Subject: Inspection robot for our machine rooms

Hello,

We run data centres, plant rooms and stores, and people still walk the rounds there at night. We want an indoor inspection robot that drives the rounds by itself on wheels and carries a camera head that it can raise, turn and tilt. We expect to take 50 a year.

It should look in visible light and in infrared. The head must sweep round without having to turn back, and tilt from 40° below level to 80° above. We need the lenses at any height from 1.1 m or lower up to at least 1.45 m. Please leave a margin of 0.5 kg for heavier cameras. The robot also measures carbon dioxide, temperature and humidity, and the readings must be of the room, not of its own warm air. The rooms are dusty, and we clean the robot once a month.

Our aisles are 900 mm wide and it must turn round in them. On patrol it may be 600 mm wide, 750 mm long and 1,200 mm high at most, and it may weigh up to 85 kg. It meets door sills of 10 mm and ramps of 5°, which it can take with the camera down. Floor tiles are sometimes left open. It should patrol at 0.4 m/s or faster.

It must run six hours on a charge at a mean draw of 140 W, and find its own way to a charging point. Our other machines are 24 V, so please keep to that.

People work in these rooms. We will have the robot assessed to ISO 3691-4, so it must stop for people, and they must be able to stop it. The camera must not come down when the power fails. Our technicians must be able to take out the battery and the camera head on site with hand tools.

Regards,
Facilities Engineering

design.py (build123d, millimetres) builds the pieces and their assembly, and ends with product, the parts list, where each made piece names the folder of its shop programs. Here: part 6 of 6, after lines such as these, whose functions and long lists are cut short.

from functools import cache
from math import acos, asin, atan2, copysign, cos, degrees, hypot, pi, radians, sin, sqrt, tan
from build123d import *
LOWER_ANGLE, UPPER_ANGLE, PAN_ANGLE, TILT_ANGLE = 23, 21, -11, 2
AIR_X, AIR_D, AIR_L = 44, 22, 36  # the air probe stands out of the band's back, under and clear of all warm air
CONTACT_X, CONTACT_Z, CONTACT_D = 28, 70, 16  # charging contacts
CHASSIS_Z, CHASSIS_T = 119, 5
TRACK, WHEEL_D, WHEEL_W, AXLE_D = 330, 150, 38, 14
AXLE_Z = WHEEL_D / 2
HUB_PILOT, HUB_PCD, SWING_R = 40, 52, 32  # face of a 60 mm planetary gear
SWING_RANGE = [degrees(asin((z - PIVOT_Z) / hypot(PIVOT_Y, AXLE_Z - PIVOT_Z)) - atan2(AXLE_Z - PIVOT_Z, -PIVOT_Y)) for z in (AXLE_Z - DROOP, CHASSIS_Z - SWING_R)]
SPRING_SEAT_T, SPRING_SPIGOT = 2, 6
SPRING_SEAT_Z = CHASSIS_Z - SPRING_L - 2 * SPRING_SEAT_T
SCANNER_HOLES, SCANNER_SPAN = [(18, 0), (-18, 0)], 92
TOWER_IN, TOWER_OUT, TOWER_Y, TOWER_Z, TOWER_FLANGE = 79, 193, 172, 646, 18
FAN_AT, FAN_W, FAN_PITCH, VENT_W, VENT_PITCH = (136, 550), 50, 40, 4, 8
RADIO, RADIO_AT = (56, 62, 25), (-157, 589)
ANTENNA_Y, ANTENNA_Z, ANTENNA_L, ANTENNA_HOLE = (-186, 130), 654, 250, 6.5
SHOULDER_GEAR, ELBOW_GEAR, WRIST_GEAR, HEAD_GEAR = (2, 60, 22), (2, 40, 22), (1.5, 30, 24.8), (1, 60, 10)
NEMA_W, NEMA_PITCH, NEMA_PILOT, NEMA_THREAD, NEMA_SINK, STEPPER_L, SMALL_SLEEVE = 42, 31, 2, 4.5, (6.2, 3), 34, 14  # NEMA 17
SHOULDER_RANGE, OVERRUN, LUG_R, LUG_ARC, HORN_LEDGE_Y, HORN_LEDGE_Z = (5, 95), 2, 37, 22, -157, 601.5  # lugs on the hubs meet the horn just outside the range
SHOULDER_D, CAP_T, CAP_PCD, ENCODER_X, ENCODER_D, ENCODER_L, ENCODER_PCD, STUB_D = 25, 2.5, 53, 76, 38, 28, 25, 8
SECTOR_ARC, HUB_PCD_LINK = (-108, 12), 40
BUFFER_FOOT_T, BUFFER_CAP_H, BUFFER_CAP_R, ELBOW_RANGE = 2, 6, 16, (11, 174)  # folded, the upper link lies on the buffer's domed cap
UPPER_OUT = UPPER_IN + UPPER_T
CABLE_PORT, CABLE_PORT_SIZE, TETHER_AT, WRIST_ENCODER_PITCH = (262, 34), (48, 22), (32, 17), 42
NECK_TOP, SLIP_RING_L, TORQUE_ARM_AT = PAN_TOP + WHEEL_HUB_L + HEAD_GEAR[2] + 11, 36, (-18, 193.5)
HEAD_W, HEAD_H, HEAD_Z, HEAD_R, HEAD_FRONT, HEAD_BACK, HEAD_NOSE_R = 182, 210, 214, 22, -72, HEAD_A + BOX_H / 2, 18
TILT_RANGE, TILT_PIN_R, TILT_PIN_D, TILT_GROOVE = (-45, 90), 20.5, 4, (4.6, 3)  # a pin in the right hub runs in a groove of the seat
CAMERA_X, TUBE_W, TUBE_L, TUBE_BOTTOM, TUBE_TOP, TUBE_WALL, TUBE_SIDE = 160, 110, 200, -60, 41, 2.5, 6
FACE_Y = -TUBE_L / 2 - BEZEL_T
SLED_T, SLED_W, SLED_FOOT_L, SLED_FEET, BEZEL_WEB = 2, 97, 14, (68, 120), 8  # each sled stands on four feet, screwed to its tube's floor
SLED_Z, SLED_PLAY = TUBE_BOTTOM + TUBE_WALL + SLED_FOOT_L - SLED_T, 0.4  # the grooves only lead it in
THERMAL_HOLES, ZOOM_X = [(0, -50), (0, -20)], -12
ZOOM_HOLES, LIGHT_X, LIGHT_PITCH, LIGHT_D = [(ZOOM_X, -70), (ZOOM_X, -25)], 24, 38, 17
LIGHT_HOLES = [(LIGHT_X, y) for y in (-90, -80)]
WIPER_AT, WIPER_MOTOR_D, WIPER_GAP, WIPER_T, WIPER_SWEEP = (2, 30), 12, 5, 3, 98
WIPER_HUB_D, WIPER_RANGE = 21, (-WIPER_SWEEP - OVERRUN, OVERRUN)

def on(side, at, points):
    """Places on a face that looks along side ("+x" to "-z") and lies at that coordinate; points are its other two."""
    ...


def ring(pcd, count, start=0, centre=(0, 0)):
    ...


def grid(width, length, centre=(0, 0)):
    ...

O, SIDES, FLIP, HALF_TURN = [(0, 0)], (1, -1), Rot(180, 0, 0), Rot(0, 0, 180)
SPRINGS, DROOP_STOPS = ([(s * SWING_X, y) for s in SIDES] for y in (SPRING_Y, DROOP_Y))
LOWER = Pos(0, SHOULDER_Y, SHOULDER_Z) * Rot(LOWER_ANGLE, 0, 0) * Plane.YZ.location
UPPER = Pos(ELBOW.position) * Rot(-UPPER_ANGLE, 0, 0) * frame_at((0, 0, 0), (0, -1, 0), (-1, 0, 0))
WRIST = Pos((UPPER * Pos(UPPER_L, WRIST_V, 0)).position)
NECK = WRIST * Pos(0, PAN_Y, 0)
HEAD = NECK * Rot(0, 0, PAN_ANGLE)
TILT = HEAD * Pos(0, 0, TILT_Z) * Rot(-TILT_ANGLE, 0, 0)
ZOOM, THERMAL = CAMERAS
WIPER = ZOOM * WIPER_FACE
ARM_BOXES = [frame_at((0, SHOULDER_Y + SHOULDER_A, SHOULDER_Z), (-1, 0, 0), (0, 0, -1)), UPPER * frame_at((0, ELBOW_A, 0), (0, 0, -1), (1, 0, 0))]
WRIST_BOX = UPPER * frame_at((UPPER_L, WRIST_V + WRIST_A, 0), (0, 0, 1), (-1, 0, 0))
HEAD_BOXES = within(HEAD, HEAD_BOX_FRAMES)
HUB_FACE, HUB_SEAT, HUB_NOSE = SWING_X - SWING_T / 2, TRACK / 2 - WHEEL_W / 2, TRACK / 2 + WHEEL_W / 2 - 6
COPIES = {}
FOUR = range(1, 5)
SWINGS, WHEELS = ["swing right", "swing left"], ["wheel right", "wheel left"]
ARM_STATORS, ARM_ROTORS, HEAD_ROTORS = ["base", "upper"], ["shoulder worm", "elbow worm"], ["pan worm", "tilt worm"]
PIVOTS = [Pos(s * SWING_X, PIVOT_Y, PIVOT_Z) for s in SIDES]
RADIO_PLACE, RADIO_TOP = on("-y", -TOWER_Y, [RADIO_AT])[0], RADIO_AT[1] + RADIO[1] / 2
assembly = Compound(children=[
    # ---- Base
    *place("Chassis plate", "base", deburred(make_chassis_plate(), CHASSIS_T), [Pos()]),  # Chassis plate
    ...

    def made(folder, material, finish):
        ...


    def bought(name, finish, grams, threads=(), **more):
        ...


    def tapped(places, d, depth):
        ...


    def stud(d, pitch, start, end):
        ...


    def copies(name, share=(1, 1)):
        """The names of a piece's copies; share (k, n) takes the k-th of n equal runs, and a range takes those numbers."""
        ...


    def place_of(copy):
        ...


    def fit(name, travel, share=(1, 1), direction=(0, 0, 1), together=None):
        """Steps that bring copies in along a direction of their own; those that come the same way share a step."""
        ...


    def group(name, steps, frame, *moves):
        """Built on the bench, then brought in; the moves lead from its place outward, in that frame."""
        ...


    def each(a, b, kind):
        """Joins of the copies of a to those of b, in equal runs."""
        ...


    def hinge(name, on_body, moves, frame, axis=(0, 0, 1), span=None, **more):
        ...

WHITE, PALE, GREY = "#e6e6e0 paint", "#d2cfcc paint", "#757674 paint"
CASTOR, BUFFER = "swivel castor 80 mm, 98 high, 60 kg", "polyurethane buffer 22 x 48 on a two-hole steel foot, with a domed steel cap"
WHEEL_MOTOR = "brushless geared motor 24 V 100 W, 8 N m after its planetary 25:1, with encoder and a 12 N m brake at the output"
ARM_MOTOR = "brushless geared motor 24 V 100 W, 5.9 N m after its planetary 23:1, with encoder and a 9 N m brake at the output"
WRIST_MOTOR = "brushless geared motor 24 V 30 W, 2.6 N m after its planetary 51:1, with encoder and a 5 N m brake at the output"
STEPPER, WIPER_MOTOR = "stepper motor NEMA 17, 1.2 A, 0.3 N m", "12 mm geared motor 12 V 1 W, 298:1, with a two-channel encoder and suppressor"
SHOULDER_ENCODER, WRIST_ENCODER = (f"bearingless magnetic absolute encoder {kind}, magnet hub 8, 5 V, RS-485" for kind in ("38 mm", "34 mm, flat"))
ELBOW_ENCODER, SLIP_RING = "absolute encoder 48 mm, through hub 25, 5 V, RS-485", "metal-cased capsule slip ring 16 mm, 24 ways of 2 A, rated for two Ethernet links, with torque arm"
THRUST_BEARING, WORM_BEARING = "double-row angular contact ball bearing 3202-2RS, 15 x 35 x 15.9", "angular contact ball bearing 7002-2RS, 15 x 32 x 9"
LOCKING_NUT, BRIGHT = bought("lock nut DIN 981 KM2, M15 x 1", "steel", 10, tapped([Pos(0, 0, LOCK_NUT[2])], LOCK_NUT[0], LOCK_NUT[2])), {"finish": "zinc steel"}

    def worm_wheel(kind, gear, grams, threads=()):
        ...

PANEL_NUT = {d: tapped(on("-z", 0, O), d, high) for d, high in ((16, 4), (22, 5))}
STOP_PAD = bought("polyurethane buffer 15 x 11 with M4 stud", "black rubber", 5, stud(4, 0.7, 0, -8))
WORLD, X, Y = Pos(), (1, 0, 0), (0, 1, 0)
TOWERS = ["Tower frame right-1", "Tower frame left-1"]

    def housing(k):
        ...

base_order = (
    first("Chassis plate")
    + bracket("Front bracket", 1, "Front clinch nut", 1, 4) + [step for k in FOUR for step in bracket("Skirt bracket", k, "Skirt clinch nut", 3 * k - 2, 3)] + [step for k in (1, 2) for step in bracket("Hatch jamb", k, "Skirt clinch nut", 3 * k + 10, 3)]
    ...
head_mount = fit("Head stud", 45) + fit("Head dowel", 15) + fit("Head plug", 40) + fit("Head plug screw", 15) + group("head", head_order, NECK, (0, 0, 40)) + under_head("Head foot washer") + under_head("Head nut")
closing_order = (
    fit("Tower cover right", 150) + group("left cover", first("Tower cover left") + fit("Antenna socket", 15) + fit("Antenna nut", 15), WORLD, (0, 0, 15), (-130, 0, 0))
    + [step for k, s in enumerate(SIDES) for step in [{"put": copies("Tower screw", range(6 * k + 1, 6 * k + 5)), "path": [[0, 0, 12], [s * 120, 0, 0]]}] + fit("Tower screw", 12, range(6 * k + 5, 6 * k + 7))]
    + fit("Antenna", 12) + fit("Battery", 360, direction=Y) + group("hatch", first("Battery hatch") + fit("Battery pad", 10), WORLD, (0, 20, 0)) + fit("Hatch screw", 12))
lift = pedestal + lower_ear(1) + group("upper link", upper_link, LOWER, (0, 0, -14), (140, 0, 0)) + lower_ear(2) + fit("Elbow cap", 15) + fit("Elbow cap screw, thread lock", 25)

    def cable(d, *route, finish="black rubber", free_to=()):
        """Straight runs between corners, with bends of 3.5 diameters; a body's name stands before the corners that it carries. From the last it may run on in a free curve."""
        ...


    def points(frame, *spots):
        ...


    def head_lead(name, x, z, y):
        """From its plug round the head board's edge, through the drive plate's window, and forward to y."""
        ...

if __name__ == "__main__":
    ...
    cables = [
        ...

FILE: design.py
        *(cable(2.5, "head", head_lead(name, 74, level, 32), points(HEAD, (20, 32, level - 30)), "cameras", points(TILT, (x, 30, z), (x, -2, z), (s * 128, -2, z)), points(camera_frame, *rest))
          for name, level, s, x, z, camera_frame, rest in (
              ("zoom", 250, 1, 1.3, -3.4, ZOOM, [(-26, 24, -12), (-6, 24, -12), (-6, -8, -12)]), ("thermal", 254, -1, -1.3, -3.4, THERMAL, [(26, 24, -12), (6, 24, -12), (6, 0, -12)]),
              ("wiper", 258, 1, 1.3, 3.4, ZOOM, [(-20, 10, 30), (2, 10, 30), (2, FACE_Y + 38, 30)]), ("spotlight", 262, 1, -1.3, 3.4, ZOOM, [(24, 10, -28), (24, -75, -28)])))]

    product = {
        "name": "Indoor inspection robot with a folding camera lift",
        "yearly": 50,
        "pieces": {
            "Chassis plate": made("chassis_plate", "mild steel S235", "black paint"),
            "Castor block": made("castor_block", "aluminium 6061-T6", "aluminium"),
            "Castor plate": bought(CASTOR, "zinc steel", 170),
            "Castor fork": bought(CASTOR, "zinc steel", 210),
            "Castor wheel": bought(CASTOR, "dark grey plastic", 130),
            "Castor screw": {"bought": "ISO7380 M6x30"},
            "Castor washer": bought("serrated lock washer DIN 6798 A 6.4", "zinc steel", 0.4),
            "Pivot block": made("pivot_block", "aluminium 6061-T6", "aluminium"),
            "Pivot block screw": {"bought": "ISO7380 M6x16"},
            "Swing arm": made("swing_arm", "aluminium 6061-T6", "aluminium"),
            "Pivot bush": bought("flanged sintered bronze bush 10 x 14 x 10", "bronze", 6),
            "Pivot pin": made("pivot_pin", "steel C45", "blackened steel"),
            "Pivot circlip": bought("retaining clip, circlip DIN 471 10", "blackened steel", 0.3, material="spring steel", flexible=True),
            "Spring seat": made("spring_seat", "acetal (POM)", "white plastic"),
            "Spring seat screw": {"bought": "ISO7380 M4x12"},
            "Wheel spring": made("wheel_spring", "spring steel", "zinc steel"),
            "Droop stop": STOP_PAD,
            "Chassis grommet": bought("open grommet 22, for 5 mm plate", "black rubber", 2, material="rubber EPDM"),
            "Wheel gearmotor": bought(WHEEL_MOTOR, "black paint", 1400, tapped(on("+z", HUB_FACE, ring(HUB_PCD, 4, 45)), 5, 12)),
            "Wheel motor shaft": bought(WHEEL_MOTOR, "steel", 90, tapped(on("+z", HUB_NOSE - 0.5, O), 5, 16)),
            "Wheel motor screw": {"bought": "ISO7380 M5x30"},
            "Drive wheel": bought("polyurethane drive wheel 150 x 38, keyed bore 14", "dark grey plastic", 750),
            "Wheel washer": bought("shaft end washer 5.5 x 22 x 2", "zinc steel", 6),
            "Wheel screw, thread lock": {"bought": "ISO7380 M5x12"},
            "Post": made("post", "aluminium 6061-T6", "black anodised aluminium"),
            "Post screw": {"bought": "ISO4762 M8x20"},
            "Front bracket": made("front_bracket", "steel DC01", "zinc steel"),
            "Front clinch nut": {"bought": "CLINCH M4"},
            "Skirt bracket": made("skirt_bracket", "steel DC01", "zinc steel"),
            "Hatch jamb": made("hatch_jamb", "steel DC01", "zinc steel"),
            "Angle bracket": made("angle_bracket", "steel DC01", "zinc steel"),
            "Skirt clinch nut": {"bought": "CLINCH M4"},
            "Angle clinch nut": {"bought": "CLINCH M4"},
            "Chassis bracket screw": {"bought": "ISO7380 M4x6"},
            "Battery rail": made("battery_rail", "acetal (POM)", "white plastic"),
            "Rail screw": {"bought": "ISO10642 M4x10"},
            "Battery socket": bought("floating drawer connector, two 50 A and four 15 A contacts", "black plastic", 90),
            "Battery": bought("LiFePO4 drawer pack 24 V 40 Ah with management board, thermistor, a 40 A and a 10 A breaker and a fused, reverse-blocked charge port", "#23344f plastic", 9500),
            "Battery hatch": made("battery_hatch", "aluminium 5052-H32", WHITE),
            "Battery pad": bought("foam tape 40 x 5", "black rubber", 6, material="foam"),
            "Hatch screw": {"bought": "ISO7380 M4x8", **BRIGHT},
            "Battery strap": made("battery_strap", "steel DC01", "zinc steel"),
            "Strap screw": {"bought": "ISO7380 M4x6"},
            "Scanner bracket": made("scanner_bracket", "steel DC01", "zinc steel"),
            "Laser scanner": bought("2D safety laser scanner, 270 degrees, 24 V 4 W, Ethernet, two protective-field outputs and inputs for four field sets", "black plastic", 250, tapped(on("-z", 0, SCANNER_HOLES), 4, 8)),
            "Scanner screw": {"bought": "ISO7380 M4x8"},
            "Scanner foot screw": {"bought": "ISO7380 M4x6"},
            "Servo driver": bought("brushless servo driver 24 V 10 A (20 A peak), RS-485, with brake and encoder outputs", "black paint", 220),
            "Chassis unit screw": {"bought": "ISO7380 M4x6"},
            "Skirt right": made("skirt_right", "aluminium 5052-H32", WHITE),
            "Skirt left": made("skirt_left", "aluminium 5052-H32", WHITE),
            "Skirt grommet": bought("open grommet 9, for 1.5 mm sheet", "black rubber", 1, material="rubber EPDM"),
            "Skirt screw": {"bought": "ISO7380 M4x6", **BRIGHT},
            "Lamp lens": made("lamp_lens", "PETG", "#7dffb8 plastic"),
            "Lamp board": made("lamp_board", "FR4", "green"),
            "Lamp screw": {"bought": "TAPPING 2.9x9.5"},
            "Charging contact": bought("insulated charging contact 30 A, M16 x 1", "brass", 45, stud(CONTACT_D, 1, 0, -20)),
            "Contact nut": bought("panel nut M16 x 1", "black plastic", 2, PANEL_NUT[16]),
            "Ledge stay": made("ledge_stay", "aluminium 6061-T6", "aluminium"),
            "Stay screw": {"bought": "ISO7380 M5x16"},
            "Stay tip screw": {"bought": "ISO7380 M4x10"},
            "Bumper ledge": made("bumper_ledge", "aluminium 5052-H32", WHITE),
            "Safety edge": bought("clip-on rubber safety edge 28 x 26 with switching strip", "black rubber", 480, material="rubber EPDM"),
            "Ledge screw": {"bought": "ISO7380 M5x10"},
            "Cliff sensor": bought("infrared time-of-flight cliff sensor 5 V, range 300 mm", "black plastic", 12),
            "Cliff sensor screw": {"bought": "ISO7380 M4x6"},
            "Slot floor": made("slot_floor", "aluminium 5052-H32", "black paint"),
            "Slot floor screw": {"bought": "ISO7380 M4x6", **BRIGHT},
            "Slot floor grommet": bought("open grommet 44, for 2 mm sheet", "black rubber", 3, material="rubber EPDM"),
            "Deck": made("deck", "aluminium 5052-H32", "#b4b6b2 paint"),
            "Deck grommet": bought("open grommet 44, for 6 mm plate", "black rubber", 4, material="rubber EPDM"),
            "Band": made("band", "aluminium 5052-H32", WHITE),
            "Band stay": made("band_stay", "aluminium 5052-H32", WHITE),
            "Band stay screw": {"bought": "ISO7380 M4x8"},
            "Band bracket screw": {"bought": "ISO7380 M4x8"},
            "Band screw": {"bought": "ISO7380 M4x6"},
            "Ultrasonic sensor": bought("ultrasonic sensor 5 V in a rubber snap collar", "black rubber", 15),
            "Air sensor": bought("carbon dioxide, temperature and humidity probe 5 V, I2C, for a bulkhead, M22 x 1", "white plastic", 30, stud(AIR_D, 1, 0, -14)),
            "Air sensor nut": bought("panel nut M22 x 1", "black plastic", 3, PANEL_NUT[22]),
            "Deck screw": {"bought": "ISO4762 M8x20"},
            "Lift socket": bought("heavy-duty connector 16B, bulkhead housing with locking lever and modular socket inserts", "grey paint", 170),
            "Lift socket screw": {"bought": "ISO7380 M4x10"},
            "Lift plug": bought("heavy-duty connector 16B, top-entry hood with modular pin inserts and cable seals", "grey paint", 200),
            "Rack right": made("rack_right", "aluminium 5052-H32", "aluminium"),
            "Rack left": made("rack_left", "aluminium 5052-H32", "aluminium"),
            "Rack screw": {"bought": "ISO7380 M4x10"},
            "Computer": bought("embedded computer 12 V 25 W, passively cooled", "dark grey paint", 900),
            "Ethernet switch": bought("5-port Ethernet switch 12 V 3 W", "#2c4a78 paint", 160),
            "Converter 12 V": bought("DC converter 24 V to 12 V 10 A", "aluminium", 260),
            "Contactor": bought("DC contactor 24 V 50 A with mirror contact and coil suppressor", "black plastic", 200),
            "Precharge fuse": bought("fuse holder 32 V with a stud terminal for 6 mm2 and a 3 A blade fuse", "black plastic", 20),
            "Precharge relay": bought("force-guided relay 24 V 6 A with mirror contact and coil suppressor, in its socket", "#2c4a78 plastic", 55),
            "Precharge resistor": bought("metal-clad resistor 10 ohm 25 W", "aluminium", 15),
            "Fuse box": bought("blade fuse box 32 V 50 A, one feed and seven fused ways", "#b02a20 plastic", 70),
            "Inertial sensor": bought("inertial sensor 5 V, USB", "#b02a20 paint", 20),
            "Safety controller": bought("configurable safety controller 24 V: two-channel inputs with manual or automatic restart, two encoder inputs, three timed and monitored 1 A safety outputs, field-set and status outputs", "#e0b818 plastic", 260),
            "Rack unit screw": {"bought": "ISO7380 M4x6"},
            "Controller standoff": {"bought": "STANDOFF M3x10"},
            "Controller board": made("controller_board", "FR4", "green"),
            "Controller screw": {"bought": "ISO4762 M3x8"},
            "Plinth bracket screw": {"bought": "ISO7380 M4x8"},
            "Plinth wall": made("plinth_wall", "aluminium 5052-H32", PALE),
            "Plinth side": made("plinth_side", "aluminium 5052-H32", PALE),
            "Plinth top": made("plinth_top", "aluminium 5052-H32", PALE),
            "Plinth screw": {"bought": "ISO7380 M4x6"},
            "Tower frame right": made("tower_frame_right", "aluminium 5052-H32", PALE),
            "Tower frame left": made("tower_frame_left", "aluminium 5052-H32", PALE),
            "Tower clinch nut": {"bought": "CLINCH M4"},
            "Tower cover right": made("tower_cover_right", "aluminium 5052-H32", PALE),
            "Tower cover left": made("tower_cover_left", "aluminium 5052-H32", PALE),
            "Tower screw": {"bought": "ISO7380 M4x6"},
            "Bonding nut": {"bought": "ISO4032 M3"},
            "Bonding screw": {"bought": "ISO7380 M3x8"},
            "Stop button": bought("emergency stop button 22 mm, two normally closed contacts", "#c0281e plastic", 45, stud(22, 1, 0, -14)),
            "Stop button nut": bought("panel nut M22 x 1", "black plastic", 3, PANEL_NUT[22]),
            "Main switch": bought("key switch 16 mm, 24 V 10 A", "chrome", 22, stud(16, 1, 0, -12)),
            "Reset button": bought("push button 16 mm, 24 V 2 A", "chrome", 14, stud(16, 1, 0, -12)),
            "Brake release button": bought("hold-to-run push button 16 mm, 24 V 3 A", "chrome", 14, stud(16, 1, 0, -12)),
            "Switch nut": bought("panel nut M16 x 1", "black plastic", 2, PANEL_NUT[16]),
            "Fan": bought("fan 50 x 10, 12 V 1 W", "black plastic", 18, tapped(on("+z", 10, grid(FAN_PITCH, FAN_PITCH)), 3, 10)),
            "Fan screw": {"bought": "ISO7380 M3x8"},
            "Radio": bought("radio modem 12 V 3 W, Ethernet", "#d8d2d2 paint", 90, tapped(on("+y", RADIO[1] / 2, [(0, -ANTENNA_Y[0] - TOWER_Y)]), 6, 8)),
            "Radio screw": {"bought": "TAPPING 2.9x6.5"},
            "Antenna riser": bought("coaxial antenna riser, M6", "chrome", 25, stud(6, 1, 0, -7) + tapped([Pos(0, 0, ANTENNA_Z - RADIO_TOP)], 6, 6)),
            "Antenna socket": bought("coaxial bulkhead antenna socket, M6", "chrome", 12, stud(6, 1, 0, -7) + tapped([Pos(0, 0, ANTENNA_Z - TOWER_Z)], 6, 6)),
            "Antenna nut": {"bought": "ISO4035 M6"},
            "Antenna": bought("whip antenna 250 mm with two coils", "black plastic", 22, stud(6, 1, 0, -5)),
            "Pedestal foot": made("pedestal_foot", "aluminium 6061-T6", GREY),
            "Pedestal": made("pedestal", "aluminium 6061-T6", GREY),
            "Column screw": {"bought": "ISO4762 M8x35"},
            "Foot dowel": {"bought": "ISO2338 6x16"},
            "Foot screw": {"bought": "ISO4762 M8x40"},
            "Shoulder stop": STOP_PAD,
            "Nose strip": bought("self-adhesive EPDM strip 8 x 7, cut to 70", "black rubber", 5, material="rubber EPDM"),
            "Shoulder shaft": made("shoulder_shaft", "steel C45", "steel"),
            "Shoulder key": bought("parallel key DIN 6885 A 8 x 7 x 22", "steel", 9),
            "Shoulder shim": made("shoulder_shim", "free-cutting steel 11SMnPb30", "zinc steel"),
            "Shoulder bearing outer": {"bought": "BEARING 6204"},
            "Shoulder bearing inner": {"bought": "BEARING 6204"},
            "Shoulder cap": made("shoulder_cap", "aluminium 6061-T6", GREY),
            "Encoder mount": made("encoder_mount", "aluminium 6061-T6", "aluminium"),
            "Shoulder cap screw": {"bought": "ISO7380 M3x8"},
            "Shoulder encoder": bought(SHOULDER_ENCODER, "black plastic", 75, tapped(on("-z", 0, ring(ENCODER_PCD, 3)), 3, 7)),
            "Shoulder encoder hub": bought(SHOULDER_ENCODER, "steel", 12),
            "Encoder screw": {"bought": "ISO4762 M3x8"},
            "Arm worm box": made("arm_worm_box", "aluminium 6061-T6", "black anodised aluminium"),
            "Arm worm": made("arm_worm", "alloy steel 42CrMo4", "steel"),
            "Arm thrust bearing outer": bought(THRUST_BEARING, "steel", 46),
            "Arm thrust bearing inner": bought(THRUST_BEARING, "steel", 20),
            "Arm tail bearing outer": {"bought": "BEARING 6900"},
            "Arm tail bearing inner": {"bought": "BEARING 6900"},
            "Arm worm nut": LOCKING_NUT,
            "Arm sleeve": made("arm_sleeve", "aluminium 6061-T6", "aluminium"),
            "Arm gearmotor": bought(ARM_MOTOR, "black paint", 850),
            "Arm motor shaft": bought(ARM_MOTOR, "steel", 11),
            "Arm motor screw": {"bought": "ISO4762 M3x12"},
            "Shoulder box dowel": {"bought": "ISO2338 6x16"},
            "Shoulder box screw": {"bought": "ISO4762 M5x55"},
            "Shoulder gaiter": bought("pleated gaiter of coated fabric", "black rubber", 15, material="fabric"),
            "Shoulder sector": worm_wheel("worm wheel segment", SHOULDER_GEAR, 880, tapped(on("+z", SHOULDER_GEAR[2] / 2, ring(HUB_PCD_LINK, 3)), 5, SHOULDER_GEAR[2])),
            "Shoulder hub": made("shoulder_hub", "aluminium 6061-T6", "black anodised aluminium"),
            "Lower cheek": made("lower_cheek", "aluminium 6061-T6", GREY),
            "Cross piece": made("cross_piece", "aluminium 6061-T6", GREY),
            "Sector screw": {"bought": "ISO10642 M5x40"},
            "Sector pin": bought("spring pin ISO 8752 6 x 90", "blackened steel", 12, material="spring steel"),
            "Lower cheek screw": {"bought": "ISO10642 M5x20"},
            "Lower cover": made("lower_cover", "aluminium 5052-H32", GREY),
            "Lower cover screw": {"bought": "ISO7380 M4x8", **BRIGHT},
            "Rest buffer": bought(BUFFER, "black rubber", 26),
            "Rest buffer plate": bought(BUFFER, "zinc steel", 11),
            "Buffer screw": {"bought": "ISO7380 M3x12", **BRIGHT},
            "Lower ear": made("lower_ear", "aluminium 6061-T6", GREY),
            "Lower ear screw": {"bought": "ISO10642 M5x35"},
            "Lower ear pin": bought("spring pin ISO 8752 6 x 22", "blackened steel", 3, material="spring steel"),
            "Elbow shaft": made("elbow_shaft", "steel C45", "steel"),
            "Elbow wheel": worm_wheel("worm wheel", ELBOW_GEAR, 830),
            "Elbow wheel key": bought("parallel key DIN 6885 B 8 x 7 x 22", "steel", 10),
            "Elbow ear key": bought("parallel key DIN 6885 B 8 x 7, cut to 11.5", "steel", 5),
            "Elbow spacer": made("elbow_spacer", "free-cutting steel 11SMnPb30", "zinc steel"),
            "Elbow encoder hub": bought(ELBOW_ENCODER, "steel", 30),
            "Elbow shim": bought("shim ring DIN 988 25 x 35 x 1", "steel", 4),
            "Elbow cap": made("elbow_cap", "aluminium 6061-T6", "aluminium"),
            "Elbow cap screw, thread lock": {"bought": "ISO10642 M6x16"},
            "Elbow bearing outer": {"bought": "BEARING 6005"},
            "Elbow bearing inner": {"bought": "BEARING 6005"},
            "Elbow encoder": bought(ELBOW_ENCODER, "black plastic", 40, tapped(on("+z", UPPER_OUT, [TETHER_AT]), 3, 8)),
            "Tether screw": {"bought": "ISO10642 M3x16"},
            "Elbow guard left": made("elbow_guard_left", "PA12", "black paint"),
            "Elbow guard right": made("elbow_guard_right", "PA12", "black paint"),
            "Elbow guard screw": {"bought": "ISO7380 M3x6"},
            "Upper ear left": made("upper_ear_left", "aluminium 6061-T6", GREY),
            "Upper ear right": made("upper_ear_right", "aluminium 6061-T6", GREY),
            "Upper ear screw": {"bought": "ISO10642 M5x25"},
            "Upper ear dowel": {"bought": "ISO2338 4x24"},
            "Upper cheek left": made("upper_cheek_left", "aluminium 6061-T6", GREY),
            "Upper cheek right": made("upper_cheek_right", "aluminium 6061-T6", GREY),
            "Cross bar": made("cross_bar", "aluminium 6061-T6", "aluminium"),
            "Bar screw": {"bought": "ISO10642 M4x16"},
            "Top cover": made("top_cover", "aluminium 5052-H32", GREY),
            "Belly cover": made("belly_cover", "aluminium 5052-H32", GREY),
            "Upper cover screw": {"bought": "ISO7380 M4x8"},
            "Wrist worm box": made("wrist_worm_box", "aluminium 6061-T6", GREY),
            "Wrist box screw": {"bought": "ISO10642 M4x16"},
            "Wrist worm": made("wrist_worm", "alloy steel 42CrMo4", "steel"),
            "Wrist worm bearing outer": bought(WORM_BEARING, "steel", 22),
            "Wrist worm bearing inner": bought(WORM_BEARING, "steel", 10),
            "Wrist sleeve": made("wrist_sleeve", "aluminium 6061-T6", "aluminium"),
            "Wrist worm nut": LOCKING_NUT,
            "Wrist hood": made("wrist_hood", "PA12", GREY),
            "Wrist hood screw": {"bought": "ISO7380 M3x6"},
            "Wrist gearmotor": bought(WRIST_MOTOR, "black paint", 380),
            "Wrist motor shaft": bought(WRIST_MOTOR, "steel", 3),
            "Wrist motor screw": {"bought": "ISO4762 M3x12"},
            "Wrist bearing outer": {"bought": "BEARING 6002"},
            "Wrist bearing inner": {"bought": "BEARING 6002"},
            "Wrist encoder": bought(WRIST_ENCODER, "#8a8a88 plastic", 20),
            "Wrist encoder hub": bought(WRIST_ENCODER, "steel", 5),
            "Wrist encoder screw": {"bought": "ISO7380 M3x8"},
            "Port grommet": bought("oval grommet 48 x 22, for 8 mm plate", "black rubber", 3, material="rubber EPDM"),
            "Clip spacer": bought("aluminium spacer 4.3 x 8 x 10", "aluminium", 1),
            "Harness clip": bought("rubber-lined steel P-clip for 8 mm cable", "black rubber", 4),
            "Clip screw": {"bought": "ISO7380 M4x20"},
            "Wrist bracket": made("wrist_bracket", "aluminium 6061-T6", "#96948f paint"),
            "Wrist wheel": worm_wheel("worm wheel", WRIST_GEAR, 230),
            "Wrist pin": bought("spring pin ISO 8752 5 x 32", "blackened steel", 3, material="spring steel"),
            "Wrist shaft": made("wrist_shaft", "steel C45", "steel"),
            "Wrist key": bought("parallel key DIN 6885 A 5 x 5 x 32", "steel", 6),
            "Wrist shim": bought("shim ring DIN 988 15 x 21 x 1", "steel", 1),
            "Head foot": made("head_foot", "aluminium 6061-T6", WHITE),
            "Head foot washer": {"bought": "ISO7089 M6", **BRIGHT},
            "Head stud": {"bought": "ISO4026 M6x40"},
            "Head nut": {"bought": "DIN1587 M6", **BRIGHT},
            "Head dowel": {"bought": "ISO2338 5x20"},
            "Neck": made("neck", "steel C45", WHITE),
            "Neck screw": {"bought": "ISO10642 M5x30"},
            "Neck seal": bought("V-ring seal 40", "black rubber", 4, material="rubber NBR"),
            "Head wheel": made("head_wheel", "phosphor bronze", "bronze"),
            "Head wheel set screw": {"bought": "ISO4026 M5x8"},
            "Home flag": {"bought": "ISO2338 3x28"},
            "Neck circlip": bought("retaining clip, circlip DIN 471 25", "blackened steel", 1.6, material="spring steel", flexible=True),
            "Head socket": bought("keyed blind-mate socket 16 mm without a flange, 24 ways", "chrome", 14),
            "Socket set screw": {"bought": "ISO4026 M4x16"},
            "Head plug": bought("floating blind-mate plug, 24 ways, with two ears and a moulded elbow boot", "black plastic", 26),
            "Head plug screw": {"bought": "ISO10642 M3x8"},
            "Slip ring": bought(SLIP_RING, "black anodised aluminium", 20),
            "Slip ring set screw": {"bought": "ISO4026 M3x4"},
            "Head body": made("head_body", "aluminium A356", WHITE),
            "Pan housing": made("pan_housing", "aluminium 6061-T6", "black anodised aluminium"),
            "Pan housing screw": {"bought": "ISO10642 M4x12"},
            "Pan bearing outer": {"bought": "BEARING 6805"},
            "Pan bearing inner": {"bought": "BEARING 6805"},
            "Pan spacer": made("pan_spacer", "free-cutting steel 11SMnPb30", "zinc steel"),
            "Tilt seat": made("tilt_seat", "aluminium 6061-T6", "black anodised aluminium"),
            "Tilt seat screw": {"bought": "ISO10642 M3x10"},
            "Tilt bearing outer": {"bought": "BEARING 6805"},
            "Tilt bearing inner": {"bought": "BEARING 6805"},
            "Tilt seal": bought("lip seal 25 x 32 x 4", "black rubber", 2, material="rubber NBR"),
            "Drive plate": made("drive_plate", "aluminium 5052-H32", "aluminium"),
            "Plate dowel": {"bought": "ISO2338 3x12"},
            "Plate screw": {"bought": "ISO7380 M4x16"},
            "Slip ring rotor": bought(SLIP_RING, "black plastic", 10, tapped(on("+y", HEAD_BACK, [TORQUE_ARM_AT]), 3, 8)),
            "Torque arm screw": {"bought": "ISO7380 M3x10"},
            "Head worm box": made("head_worm_box", "aluminium 6061-T6", "black anodised aluminium"),
            "Head box screw": {"bought": "ISO7380 M4x10"},
            "Head worm": made("head_worm", "alloy steel 42CrMo4", "steel"),
            "Head thrust bearing outer": {"bought": "BEARING 6900"},
            "Head thrust bearing inner": {"bought": "BEARING 6900"},
            "Head tail bearing outer": {"bought": "BEARING 688"},
            "Head tail bearing inner": {"bought": "BEARING 688"},
            "Head worm circlip": bought("retaining clip, circlip DIN 471 10", "blackened steel", 0.3, material="spring steel", flexible=True),
            "Head sleeve": made("small_sleeve", "aluminium 6061-T6", "aluminium"),
            "Head worm set screw": {"bought": "ISO4026 M3x3"},
            "Stepper": bought(STEPPER, "black paint", 220, tapped(on("-z", 0, grid(NEMA_PITCH, NEMA_PITCH)), 3, NEMA_THREAD)),
            "Stepper shaft": bought(STEPPER, "steel", 4),
            "Stepper screw": {"bought": "ISO4762 M3x25"},
            "Home sensor": bought("reflective photoelectric home switch 5 V, range 8 mm", "black plastic", 5, tapped(on("-z", 0, O), 3, 8)),
            "Home sensor screw": {"bought": "ISO7380 M3x10"},
            "Head standoff": {"bought": "STANDOFF M3x10"},
            "Head board": made("head_board", "FR4", "green"),
            "Head board screw": {"bought": "ISO4762 M3x8"},
            "Head cover": made("head_cover", "PA12", WHITE),
            "Head cover screw": {"bought": "ISO4762 M4x8"},
            "Tilt shaft": made("tilt_shaft", "steel C45", "steel"),
            "Tilt cable bush": bought("rubber cable bush 12 x 10 x 6", "black rubber", 1, material="rubber EPDM"),
            "Tilt circlip": bought("retaining clip, circlip DIN 471 25", "blackened steel", 1.6, material="spring steel", flexible=True),
            "Camera hub": made("camera_hub", "aluminium 6061-T6", "aluminium"),
            "Tilt stop pin": {"bought": "ISO2338 4x12"},
            "Hub set screw": {"bought": "ISO4026 M5x12"},
            "Hub screw": {"bought": "ISO10642 M4x16"},
            "Camera tube": made("camera_tube", "aluminium 6063-T6", WHITE),
            "Zoom bezel": made("zoom_bezel", "aluminium 6061-T6", WHITE),
            "Thermal bezel": made("thermal_bezel", "aluminium 6061-T6", WHITE),
            "Bezel gasket": made("bezel_gasket", "rubber EPDM", "black rubber"),
            "Bezel screw": {"bought": "ISO4762 M4x25", **BRIGHT},
            "Camera cap": made("camera_cap", "aluminium 5052-H32", "#6c6e6a paint"),
            "Camera cap screw": {"bought": "ISO7380 M4x16"},
            "Camera hood": made("camera_hood", "aluminium 5052-H32", WHITE),
            "Hood screw": {"bought": "ISO7380 M4x8"},
            "Camera sled": made("camera_sled", "aluminium 5052-H32", "black anodised aluminium"),
            "Sled foot": {"bought": "STANDOFF M3x14"},
            "Sled foot screw": {"bought": "ISO10642 M3x10", **BRIGHT},
            "Zoom camera": bought("30 x zoom block camera 12 V 5 W, Ethernet", "black paint", 300, tapped(on("-z", SLED_Z + SLED_T, ZOOM_HOLES), 3, 7)),
            "Thermal camera": bought("thermal camera 384 x 288, 12 V 3 W, Ethernet", "black paint", 260, tapped(on("-z", SLED_Z + SLED_T, THERMAL_HOLES), 3, 7)),
            "Spotlight": bought("twin LED spotlight 12 V 3 W", "aluminium", 30, tapped(on("-z", SLED_Z + SLED_T, LIGHT_HOLES), 3, 7)),
            "Sled screw": {"bought": "ISO4762 M3x8"},
            "Zoom window": bought("glass pane 76 x 66 x 3", "clear", 38, material="glass"),
            "Zoom mask": made("zoom_mask", "aluminium 5052-H32", "#2c2c30 paint"),
            "Thermal mask": made("thermal_mask", "aluminium 5052-H32", "#2c2c30 paint"),
            "Lens ring": made("lens_ring", "aluminium 6061-T6", "black anodised aluminium"),
            "Thermal window": bought("germanium window 36 x 2", "#4c4c46 plastic", 11, material="glass"),
            "Wiper gearmotor": bought(WIPER_MOTOR, "steel", 14),
            "Wiper shaft": bought(WIPER_MOTOR, "steel", 1),
            "Wiper arm": made("wiper_arm", "aluminium 6061-T6", "aluminium"),
            "Wiper set screw": {"bought": "ISO4026 M3x5"},
            "Wiper leaf": made("wiper_leaf", "stainless spring steel 301", "steel"),
            "Wiper leaf screw": {"bought": "ISO4762 M2x3", **BRIGHT},
            "Wiper blade": bought("rubber wiper blade 46 mm with a 0.6 lip", "black rubber", 1, material="rubber EPDM"),
            "Blade clip": bought("stainless clip for a 4 mm wiper blade", "chrome", 1),
            "Wiper stop pin": {"bought": "ISO2338 3x12"},
            "Park magnet": {"bought": "MAGNET 4x3"},
            "Park switch": bought("Hall switch 4 x 25, 5 V, 3 mT, open collector", "steel", 2),
        },
        "bodies": {body: [f"{name}-{k}" for name, rows in COPIES.items() for k, row in enumerate(rows, 1) if row[0] == body] for body in dict.fromkeys(row[0] for rows in COPIES.values() for row in rows)},
        # Set screws, lock nuts and the screws of the lift and the running gear go in with medium thread lock. All five worm sets are packed with synthetic gear grease, for life.
        "joins": [
            *each("Pivot bush", "Swing arm", "press"), *each("Lamp lens", ["Skirt right-1", "Skirt left-1"], "glue"), *each("Safety edge", "Bumper ledge", "clamp"), *each("Ultrasonic sensor", "Band", "snap"),
            *each("Controller standoff", "Rack right", "press"), *each("Head standoff", "Drive plate", "press"), *each("Sled foot", "Camera sled", "press"), *each("Tower clinch nut", TOWERS, "press"),
            *each("Front clinch nut", "Front bracket", "press"), *each("Skirt clinch nut", copies("Skirt bracket") + copies("Hatch jamb"), "press"), *each("Angle clinch nut", copies("Angle bracket", range(3, 13)), "press"),
            *each("Plinth side", "Plinth wall", "weld"), *each("Plinth top", "Plinth wall", "weld"), *each("Plinth top", "Plinth side", "weld"), *each(TOWERS, "Plinth top", "weld"), *each("Band stay", "Band", "weld"),  # TIG, stitched and ground
            *each("Foot dowel", "Pedestal foot", "press"), *each("Upper ear dowel", ["Upper ear left-1", "Upper ear right-1"], "press"),
            *each("Shoulder box dowel", "Pedestal", "press"), *each("Home flag", "Head wheel", "press"), *each("Plate dowel", "Head body", "press"), *each("Tilt stop pin", ["Camera hub-1"], "press"),
            *each("Lift plug", "Lift socket", "snap"), *each("Head dowel", "Wrist bracket", "press"), *each("Elbow guard left", "Elbow guard right", "glue"),
            ["Shoulder gaiter-1", "Arm worm box-1", "glue"], ["Shoulder gaiter-1", "Lower cover-1", "glue"],
            *each("Sector pin", "Shoulder sector", "press"), *each("Lower ear pin", "Lower ear", "press"), *each("Wrist pin", "Wrist wheel", "press"),  # each grips all the pieces that it passes
            *each("Shoulder bearing inner", "Shoulder shaft", "press"), *each("Arm thrust bearing inner", "Arm worm", "press"), *each("Arm tail bearing inner", "Arm worm", "press"),
            *each("Elbow bearing outer", ["Upper ear left-1", "Upper ear right-1"], "press"), *each("Wrist worm bearing inner", "Wrist worm", "press"),
            *each("Shoulder bearing outer", "Pedestal", "glue"), *each("Arm tail bearing outer", "Arm worm box", "glue"), *each("Head tail bearing outer", "Head worm box", "glue"),  # retaining compound
            *each("Battery pad", "Battery hatch", "glue"), *each("Nose strip", "Pedestal", "glue"), *each("Pivot circlip", "Pivot pin", "clamp"),  # the circlip springs into its groove
            *each("Head thrust bearing inner", "Head worm", "press"), *each("Head tail bearing inner", "Head worm", "press"),
            *each("Pan bearing outer", "Pan housing", "press"), *each("Tilt bearing outer", "Tilt seat", "press"), *each("Tilt seal", "Tilt seat", "press"), *each("Neck seal", "Neck", "press"), *each("Tilt cable bush", "Tilt shaft", "press"),  # the V-ring and the bush hold by their rubber's stretch
            *each("Wrist bearing inner", "Wrist shaft", "glue"), *each("Shoulder encoder hub", "Shoulder shaft", "glue"), *each("Wrist encoder hub", "Wrist shaft", "glue"),  # retaining compound
            *each("Zoom window", "Zoom bezel", "glue"), *each("Zoom mask", "Zoom window", "glue"), *each("Thermal mask", "Thermal bezel", "glue"), *each("Lens ring", "Thermal mask", "glue"), *each("Thermal window", "Lens ring", "glue"),
            *each("Wiper gearmotor", "Zoom bezel", "glue"), *each("Park switch", "Zoom bezel", "glue"), *each("Wiper stop pin", "Zoom bezel", "press"), *each("Park magnet", "Wiper arm", "glue"),
            *each("Wiper blade", "Wiper leaf", "glue"), *each("Blade clip", "Wiper blade", "clamp")],
        # Each range is one axis alone. The controller keeps the weight over the drive axle: it holds the elbow between 2.5 times the shoulder less 15 degrees and that plus 5,
        # with the lift up, in reverse, and where the scanner sees something within a metre in its lane, 700 wide, it creeps at 0.1 m/s, from which it stops within the safety edges' stroke.
        # Patrol is capped at 0.4 m/s. It ramps at 0.5 m/s2, and brakes at 1 m/s2 when a cliff sensor sees a drop.
        "joints": [
            *(hinge(body, "base", body, pivot, X, SWING_RANGE, holds_by="load") for body, pivot in zip(SWINGS, PIVOTS)),
            *(hinge(wheel, body, wheel, Pos(s * TRACK / 2, 0, AXLE_Z), X) for s, body, wheel in zip(SIDES, SWINGS, WHEELS)),
            *(hinge(f"castor {k}", "base", f"castor {k}", place_of(f"Castor plate-{k}")) for k in FOUR),
            *(hinge(f"castor wheel {k}", f"castor {k}", f"castor wheel {k}", place_of(f"Castor wheel-{k}")) for k in FOUR),
            hinge("shoulder", "base", "lower", LOWER, span=[end - LOWER_ANGLE for end in SHOULDER_RANGE]),
            hinge("elbow", "lower", "upper", UPPER, span=[end - LOWER_ANGLE - UPPER_ANGLE for end in ELBOW_RANGE]),
            hinge("wrist", "upper", "wrist", WRIST, X, [5 - UPPER_ANGLE, 145 - UPPER_ANGLE]),
            hinge("pan", "wrist", "head", NECK),
            hinge("tilt", "head", "cameras", TILT, (-1, 0, 0), [end - TILT_ANGLE for end in TILT_RANGE]),
            hinge("wiper", "cameras", "wiper", WIPER, span=list(WIPER_RANGE)),
            *(hinge(rotor, stator, rotor, box) for rotor, stator, box in zip([*ARM_ROTORS, "wrist worm", *HEAD_ROTORS], [*ARM_STATORS, "upper", "head", "head"], [*ARM_BOXES, WRIST_BOX, *HEAD_BOXES]))],
        "stops": [
            *({"joint": body, "at": at, "between": [f"Swing arm-{k}", other]} for k, body in enumerate(SWINGS, 1) for at, other in zip(SWING_RANGE, (f"Droop stop-{k}", "Chassis plate-1"))),
            {"joint": "elbow", "at": ELBOW_RANGE[0] - LOWER_ANGLE - UPPER_ANGLE, "between": ["Belly cover-1", "Rest buffer plate-1"]},
            *({"joint": "wiper", "at": at, "between": ["Wiper arm-1", "Wiper stop pin-1"]} for at in WIPER_RANGE)],
        "springs": [{"copy": f"Wheel spring-{k}", "from": [body, [*at, SPRING_SEAT_Z + SPRING_SEAT_T]], "to": ["base", [*at, CHASSIS_Z - SPRING_SEAT_T]]} for k, body, at in zip((1, 2), SWINGS, SPRINGS)],
        "slings": [["Shoulder gaiter-1", "base", "lower"]],
        "couples": [
            {"follows": "shoulder worm", "drive": "shoulder", "ratio": SHOULDER_GEAR[1], "between": ["Arm worm-1", "Shoulder sector-1"]},
            {"follows": "elbow worm", "drive": "elbow", "ratio": -ELBOW_GEAR[1], "between": ["Arm worm-2", "Elbow wheel-1"]},
            {"follows": "wrist worm", "drive": "wrist", "ratio": WRIST_GEAR[1], "between": ["Wrist worm-1", "Wrist wheel-1"]},
            {"follows": "pan worm", "drive": "pan", "ratio": -HEAD_GEAR[1], "between": ["Head worm-1", "Head wheel-1"]},
            {"follows": "tilt worm", "drive": "tilt", "ratio": -HEAD_GEAR[1], "between": ["Head worm-2", "Head wheel-2"]}],
        # A worm passes on 0.4 of gearmotor torque x teeth: 5.9 x 60, 5.9 x 40 and 2.6 x 30 in the lift, 0.3 x 60 less a stepper's margin in the head.
        "drives": [
            *({"joint": wheel, "by": [f"Wheel gearmotor-{k}", f"Wheel motor shaft-{k}"], "rated": 8, "peak": 16, "speed": 535, "brake": True} for k, wheel in enumerate(WHEELS, 1)),
            {"joint": "shoulder", "by": ["Arm gearmotor-1", "Arm motor shaft-1"], "rated": 140, "peak": 220, "speed": 10, "brake": True},
            {"joint": "elbow", "by": ["Arm gearmotor-2", "Arm motor shaft-2"], "rated": 94, "peak": 148, "speed": 19, "brake": True},
            {"joint": "wrist", "by": ["Wrist gearmotor-1", "Wrist motor shaft-1"], "rated": 31, "peak": 48, "speed": 16, "brake": True},
            {"joint": "pan", "by": ["Stepper-1", "Stepper shaft-1"], "rated": 5, "peak": 7, "speed": 40},
            {"joint": "tilt", "by": ["Stepper-2", "Stepper shaft-2"], "rated": 6, "peak": 7, "speed": 30},
            {"joint": "wiper", "by": ["Wiper gearmotor-1", "Wiper shaft-1"], "rated": 0.1, "peak": 0.3, "speed": 120}],
        "tools": [{"on": "Zoom bezel-1", "at": (ZOOM * Pos(0, FACE_Y, TUBE_BOTTOM + 8)).position, "payload_kg": 0.5}],
        "rolls": {"along": [0, -1, 0], "wheels": [[wheel, f"Drive wheel-{k}"] for k, wheel in enumerate(WHEELS, 1)] + [[f"castor wheel {k}", f"Castor wheel-{k}"] for k in FOUR]},
        "cables": cables,
        "order": base_order + housing(1) + housing(2) + fit("Plinth screw", 12) + group("lift", lift, WORLD, (0, 0, 320)) + fit("Foot screw", 65) + fit("Lift plug", 30) + head_mount + closing_order,
        "show": [
            {"move": {"shoulder": -18, "elbow": -33, "wrist": -15, "pan": -180 - PAN_ANGLE, "tilt": -TILT_ANGLE}, "seconds": 1.2},
            {"move": {"roll": 400}, "seconds": 1.2},
            {"move": {"shoulder": 45, "elbow": 126, "wrist": 81, "pan": -PAN_ANGLE}, "seconds": 1.8},
            {"light": True, "move": {"pan": 80, "tilt": 30}, "seconds": 1},
            {"move": {"pan": -60, "tilt": -35, "wiper": -WIPER_SWEEP}, "seconds": 1.2},
            {"move": {"shoulder": 0, "elbow": 0, "wrist": 0, "pan": 0, "tilt": 0, "wiper": 0}, "seconds": 1.3}],
        "spec": {"grams": 67500, "volts": 24, "watts": 140, "run_hours": 6},
    }
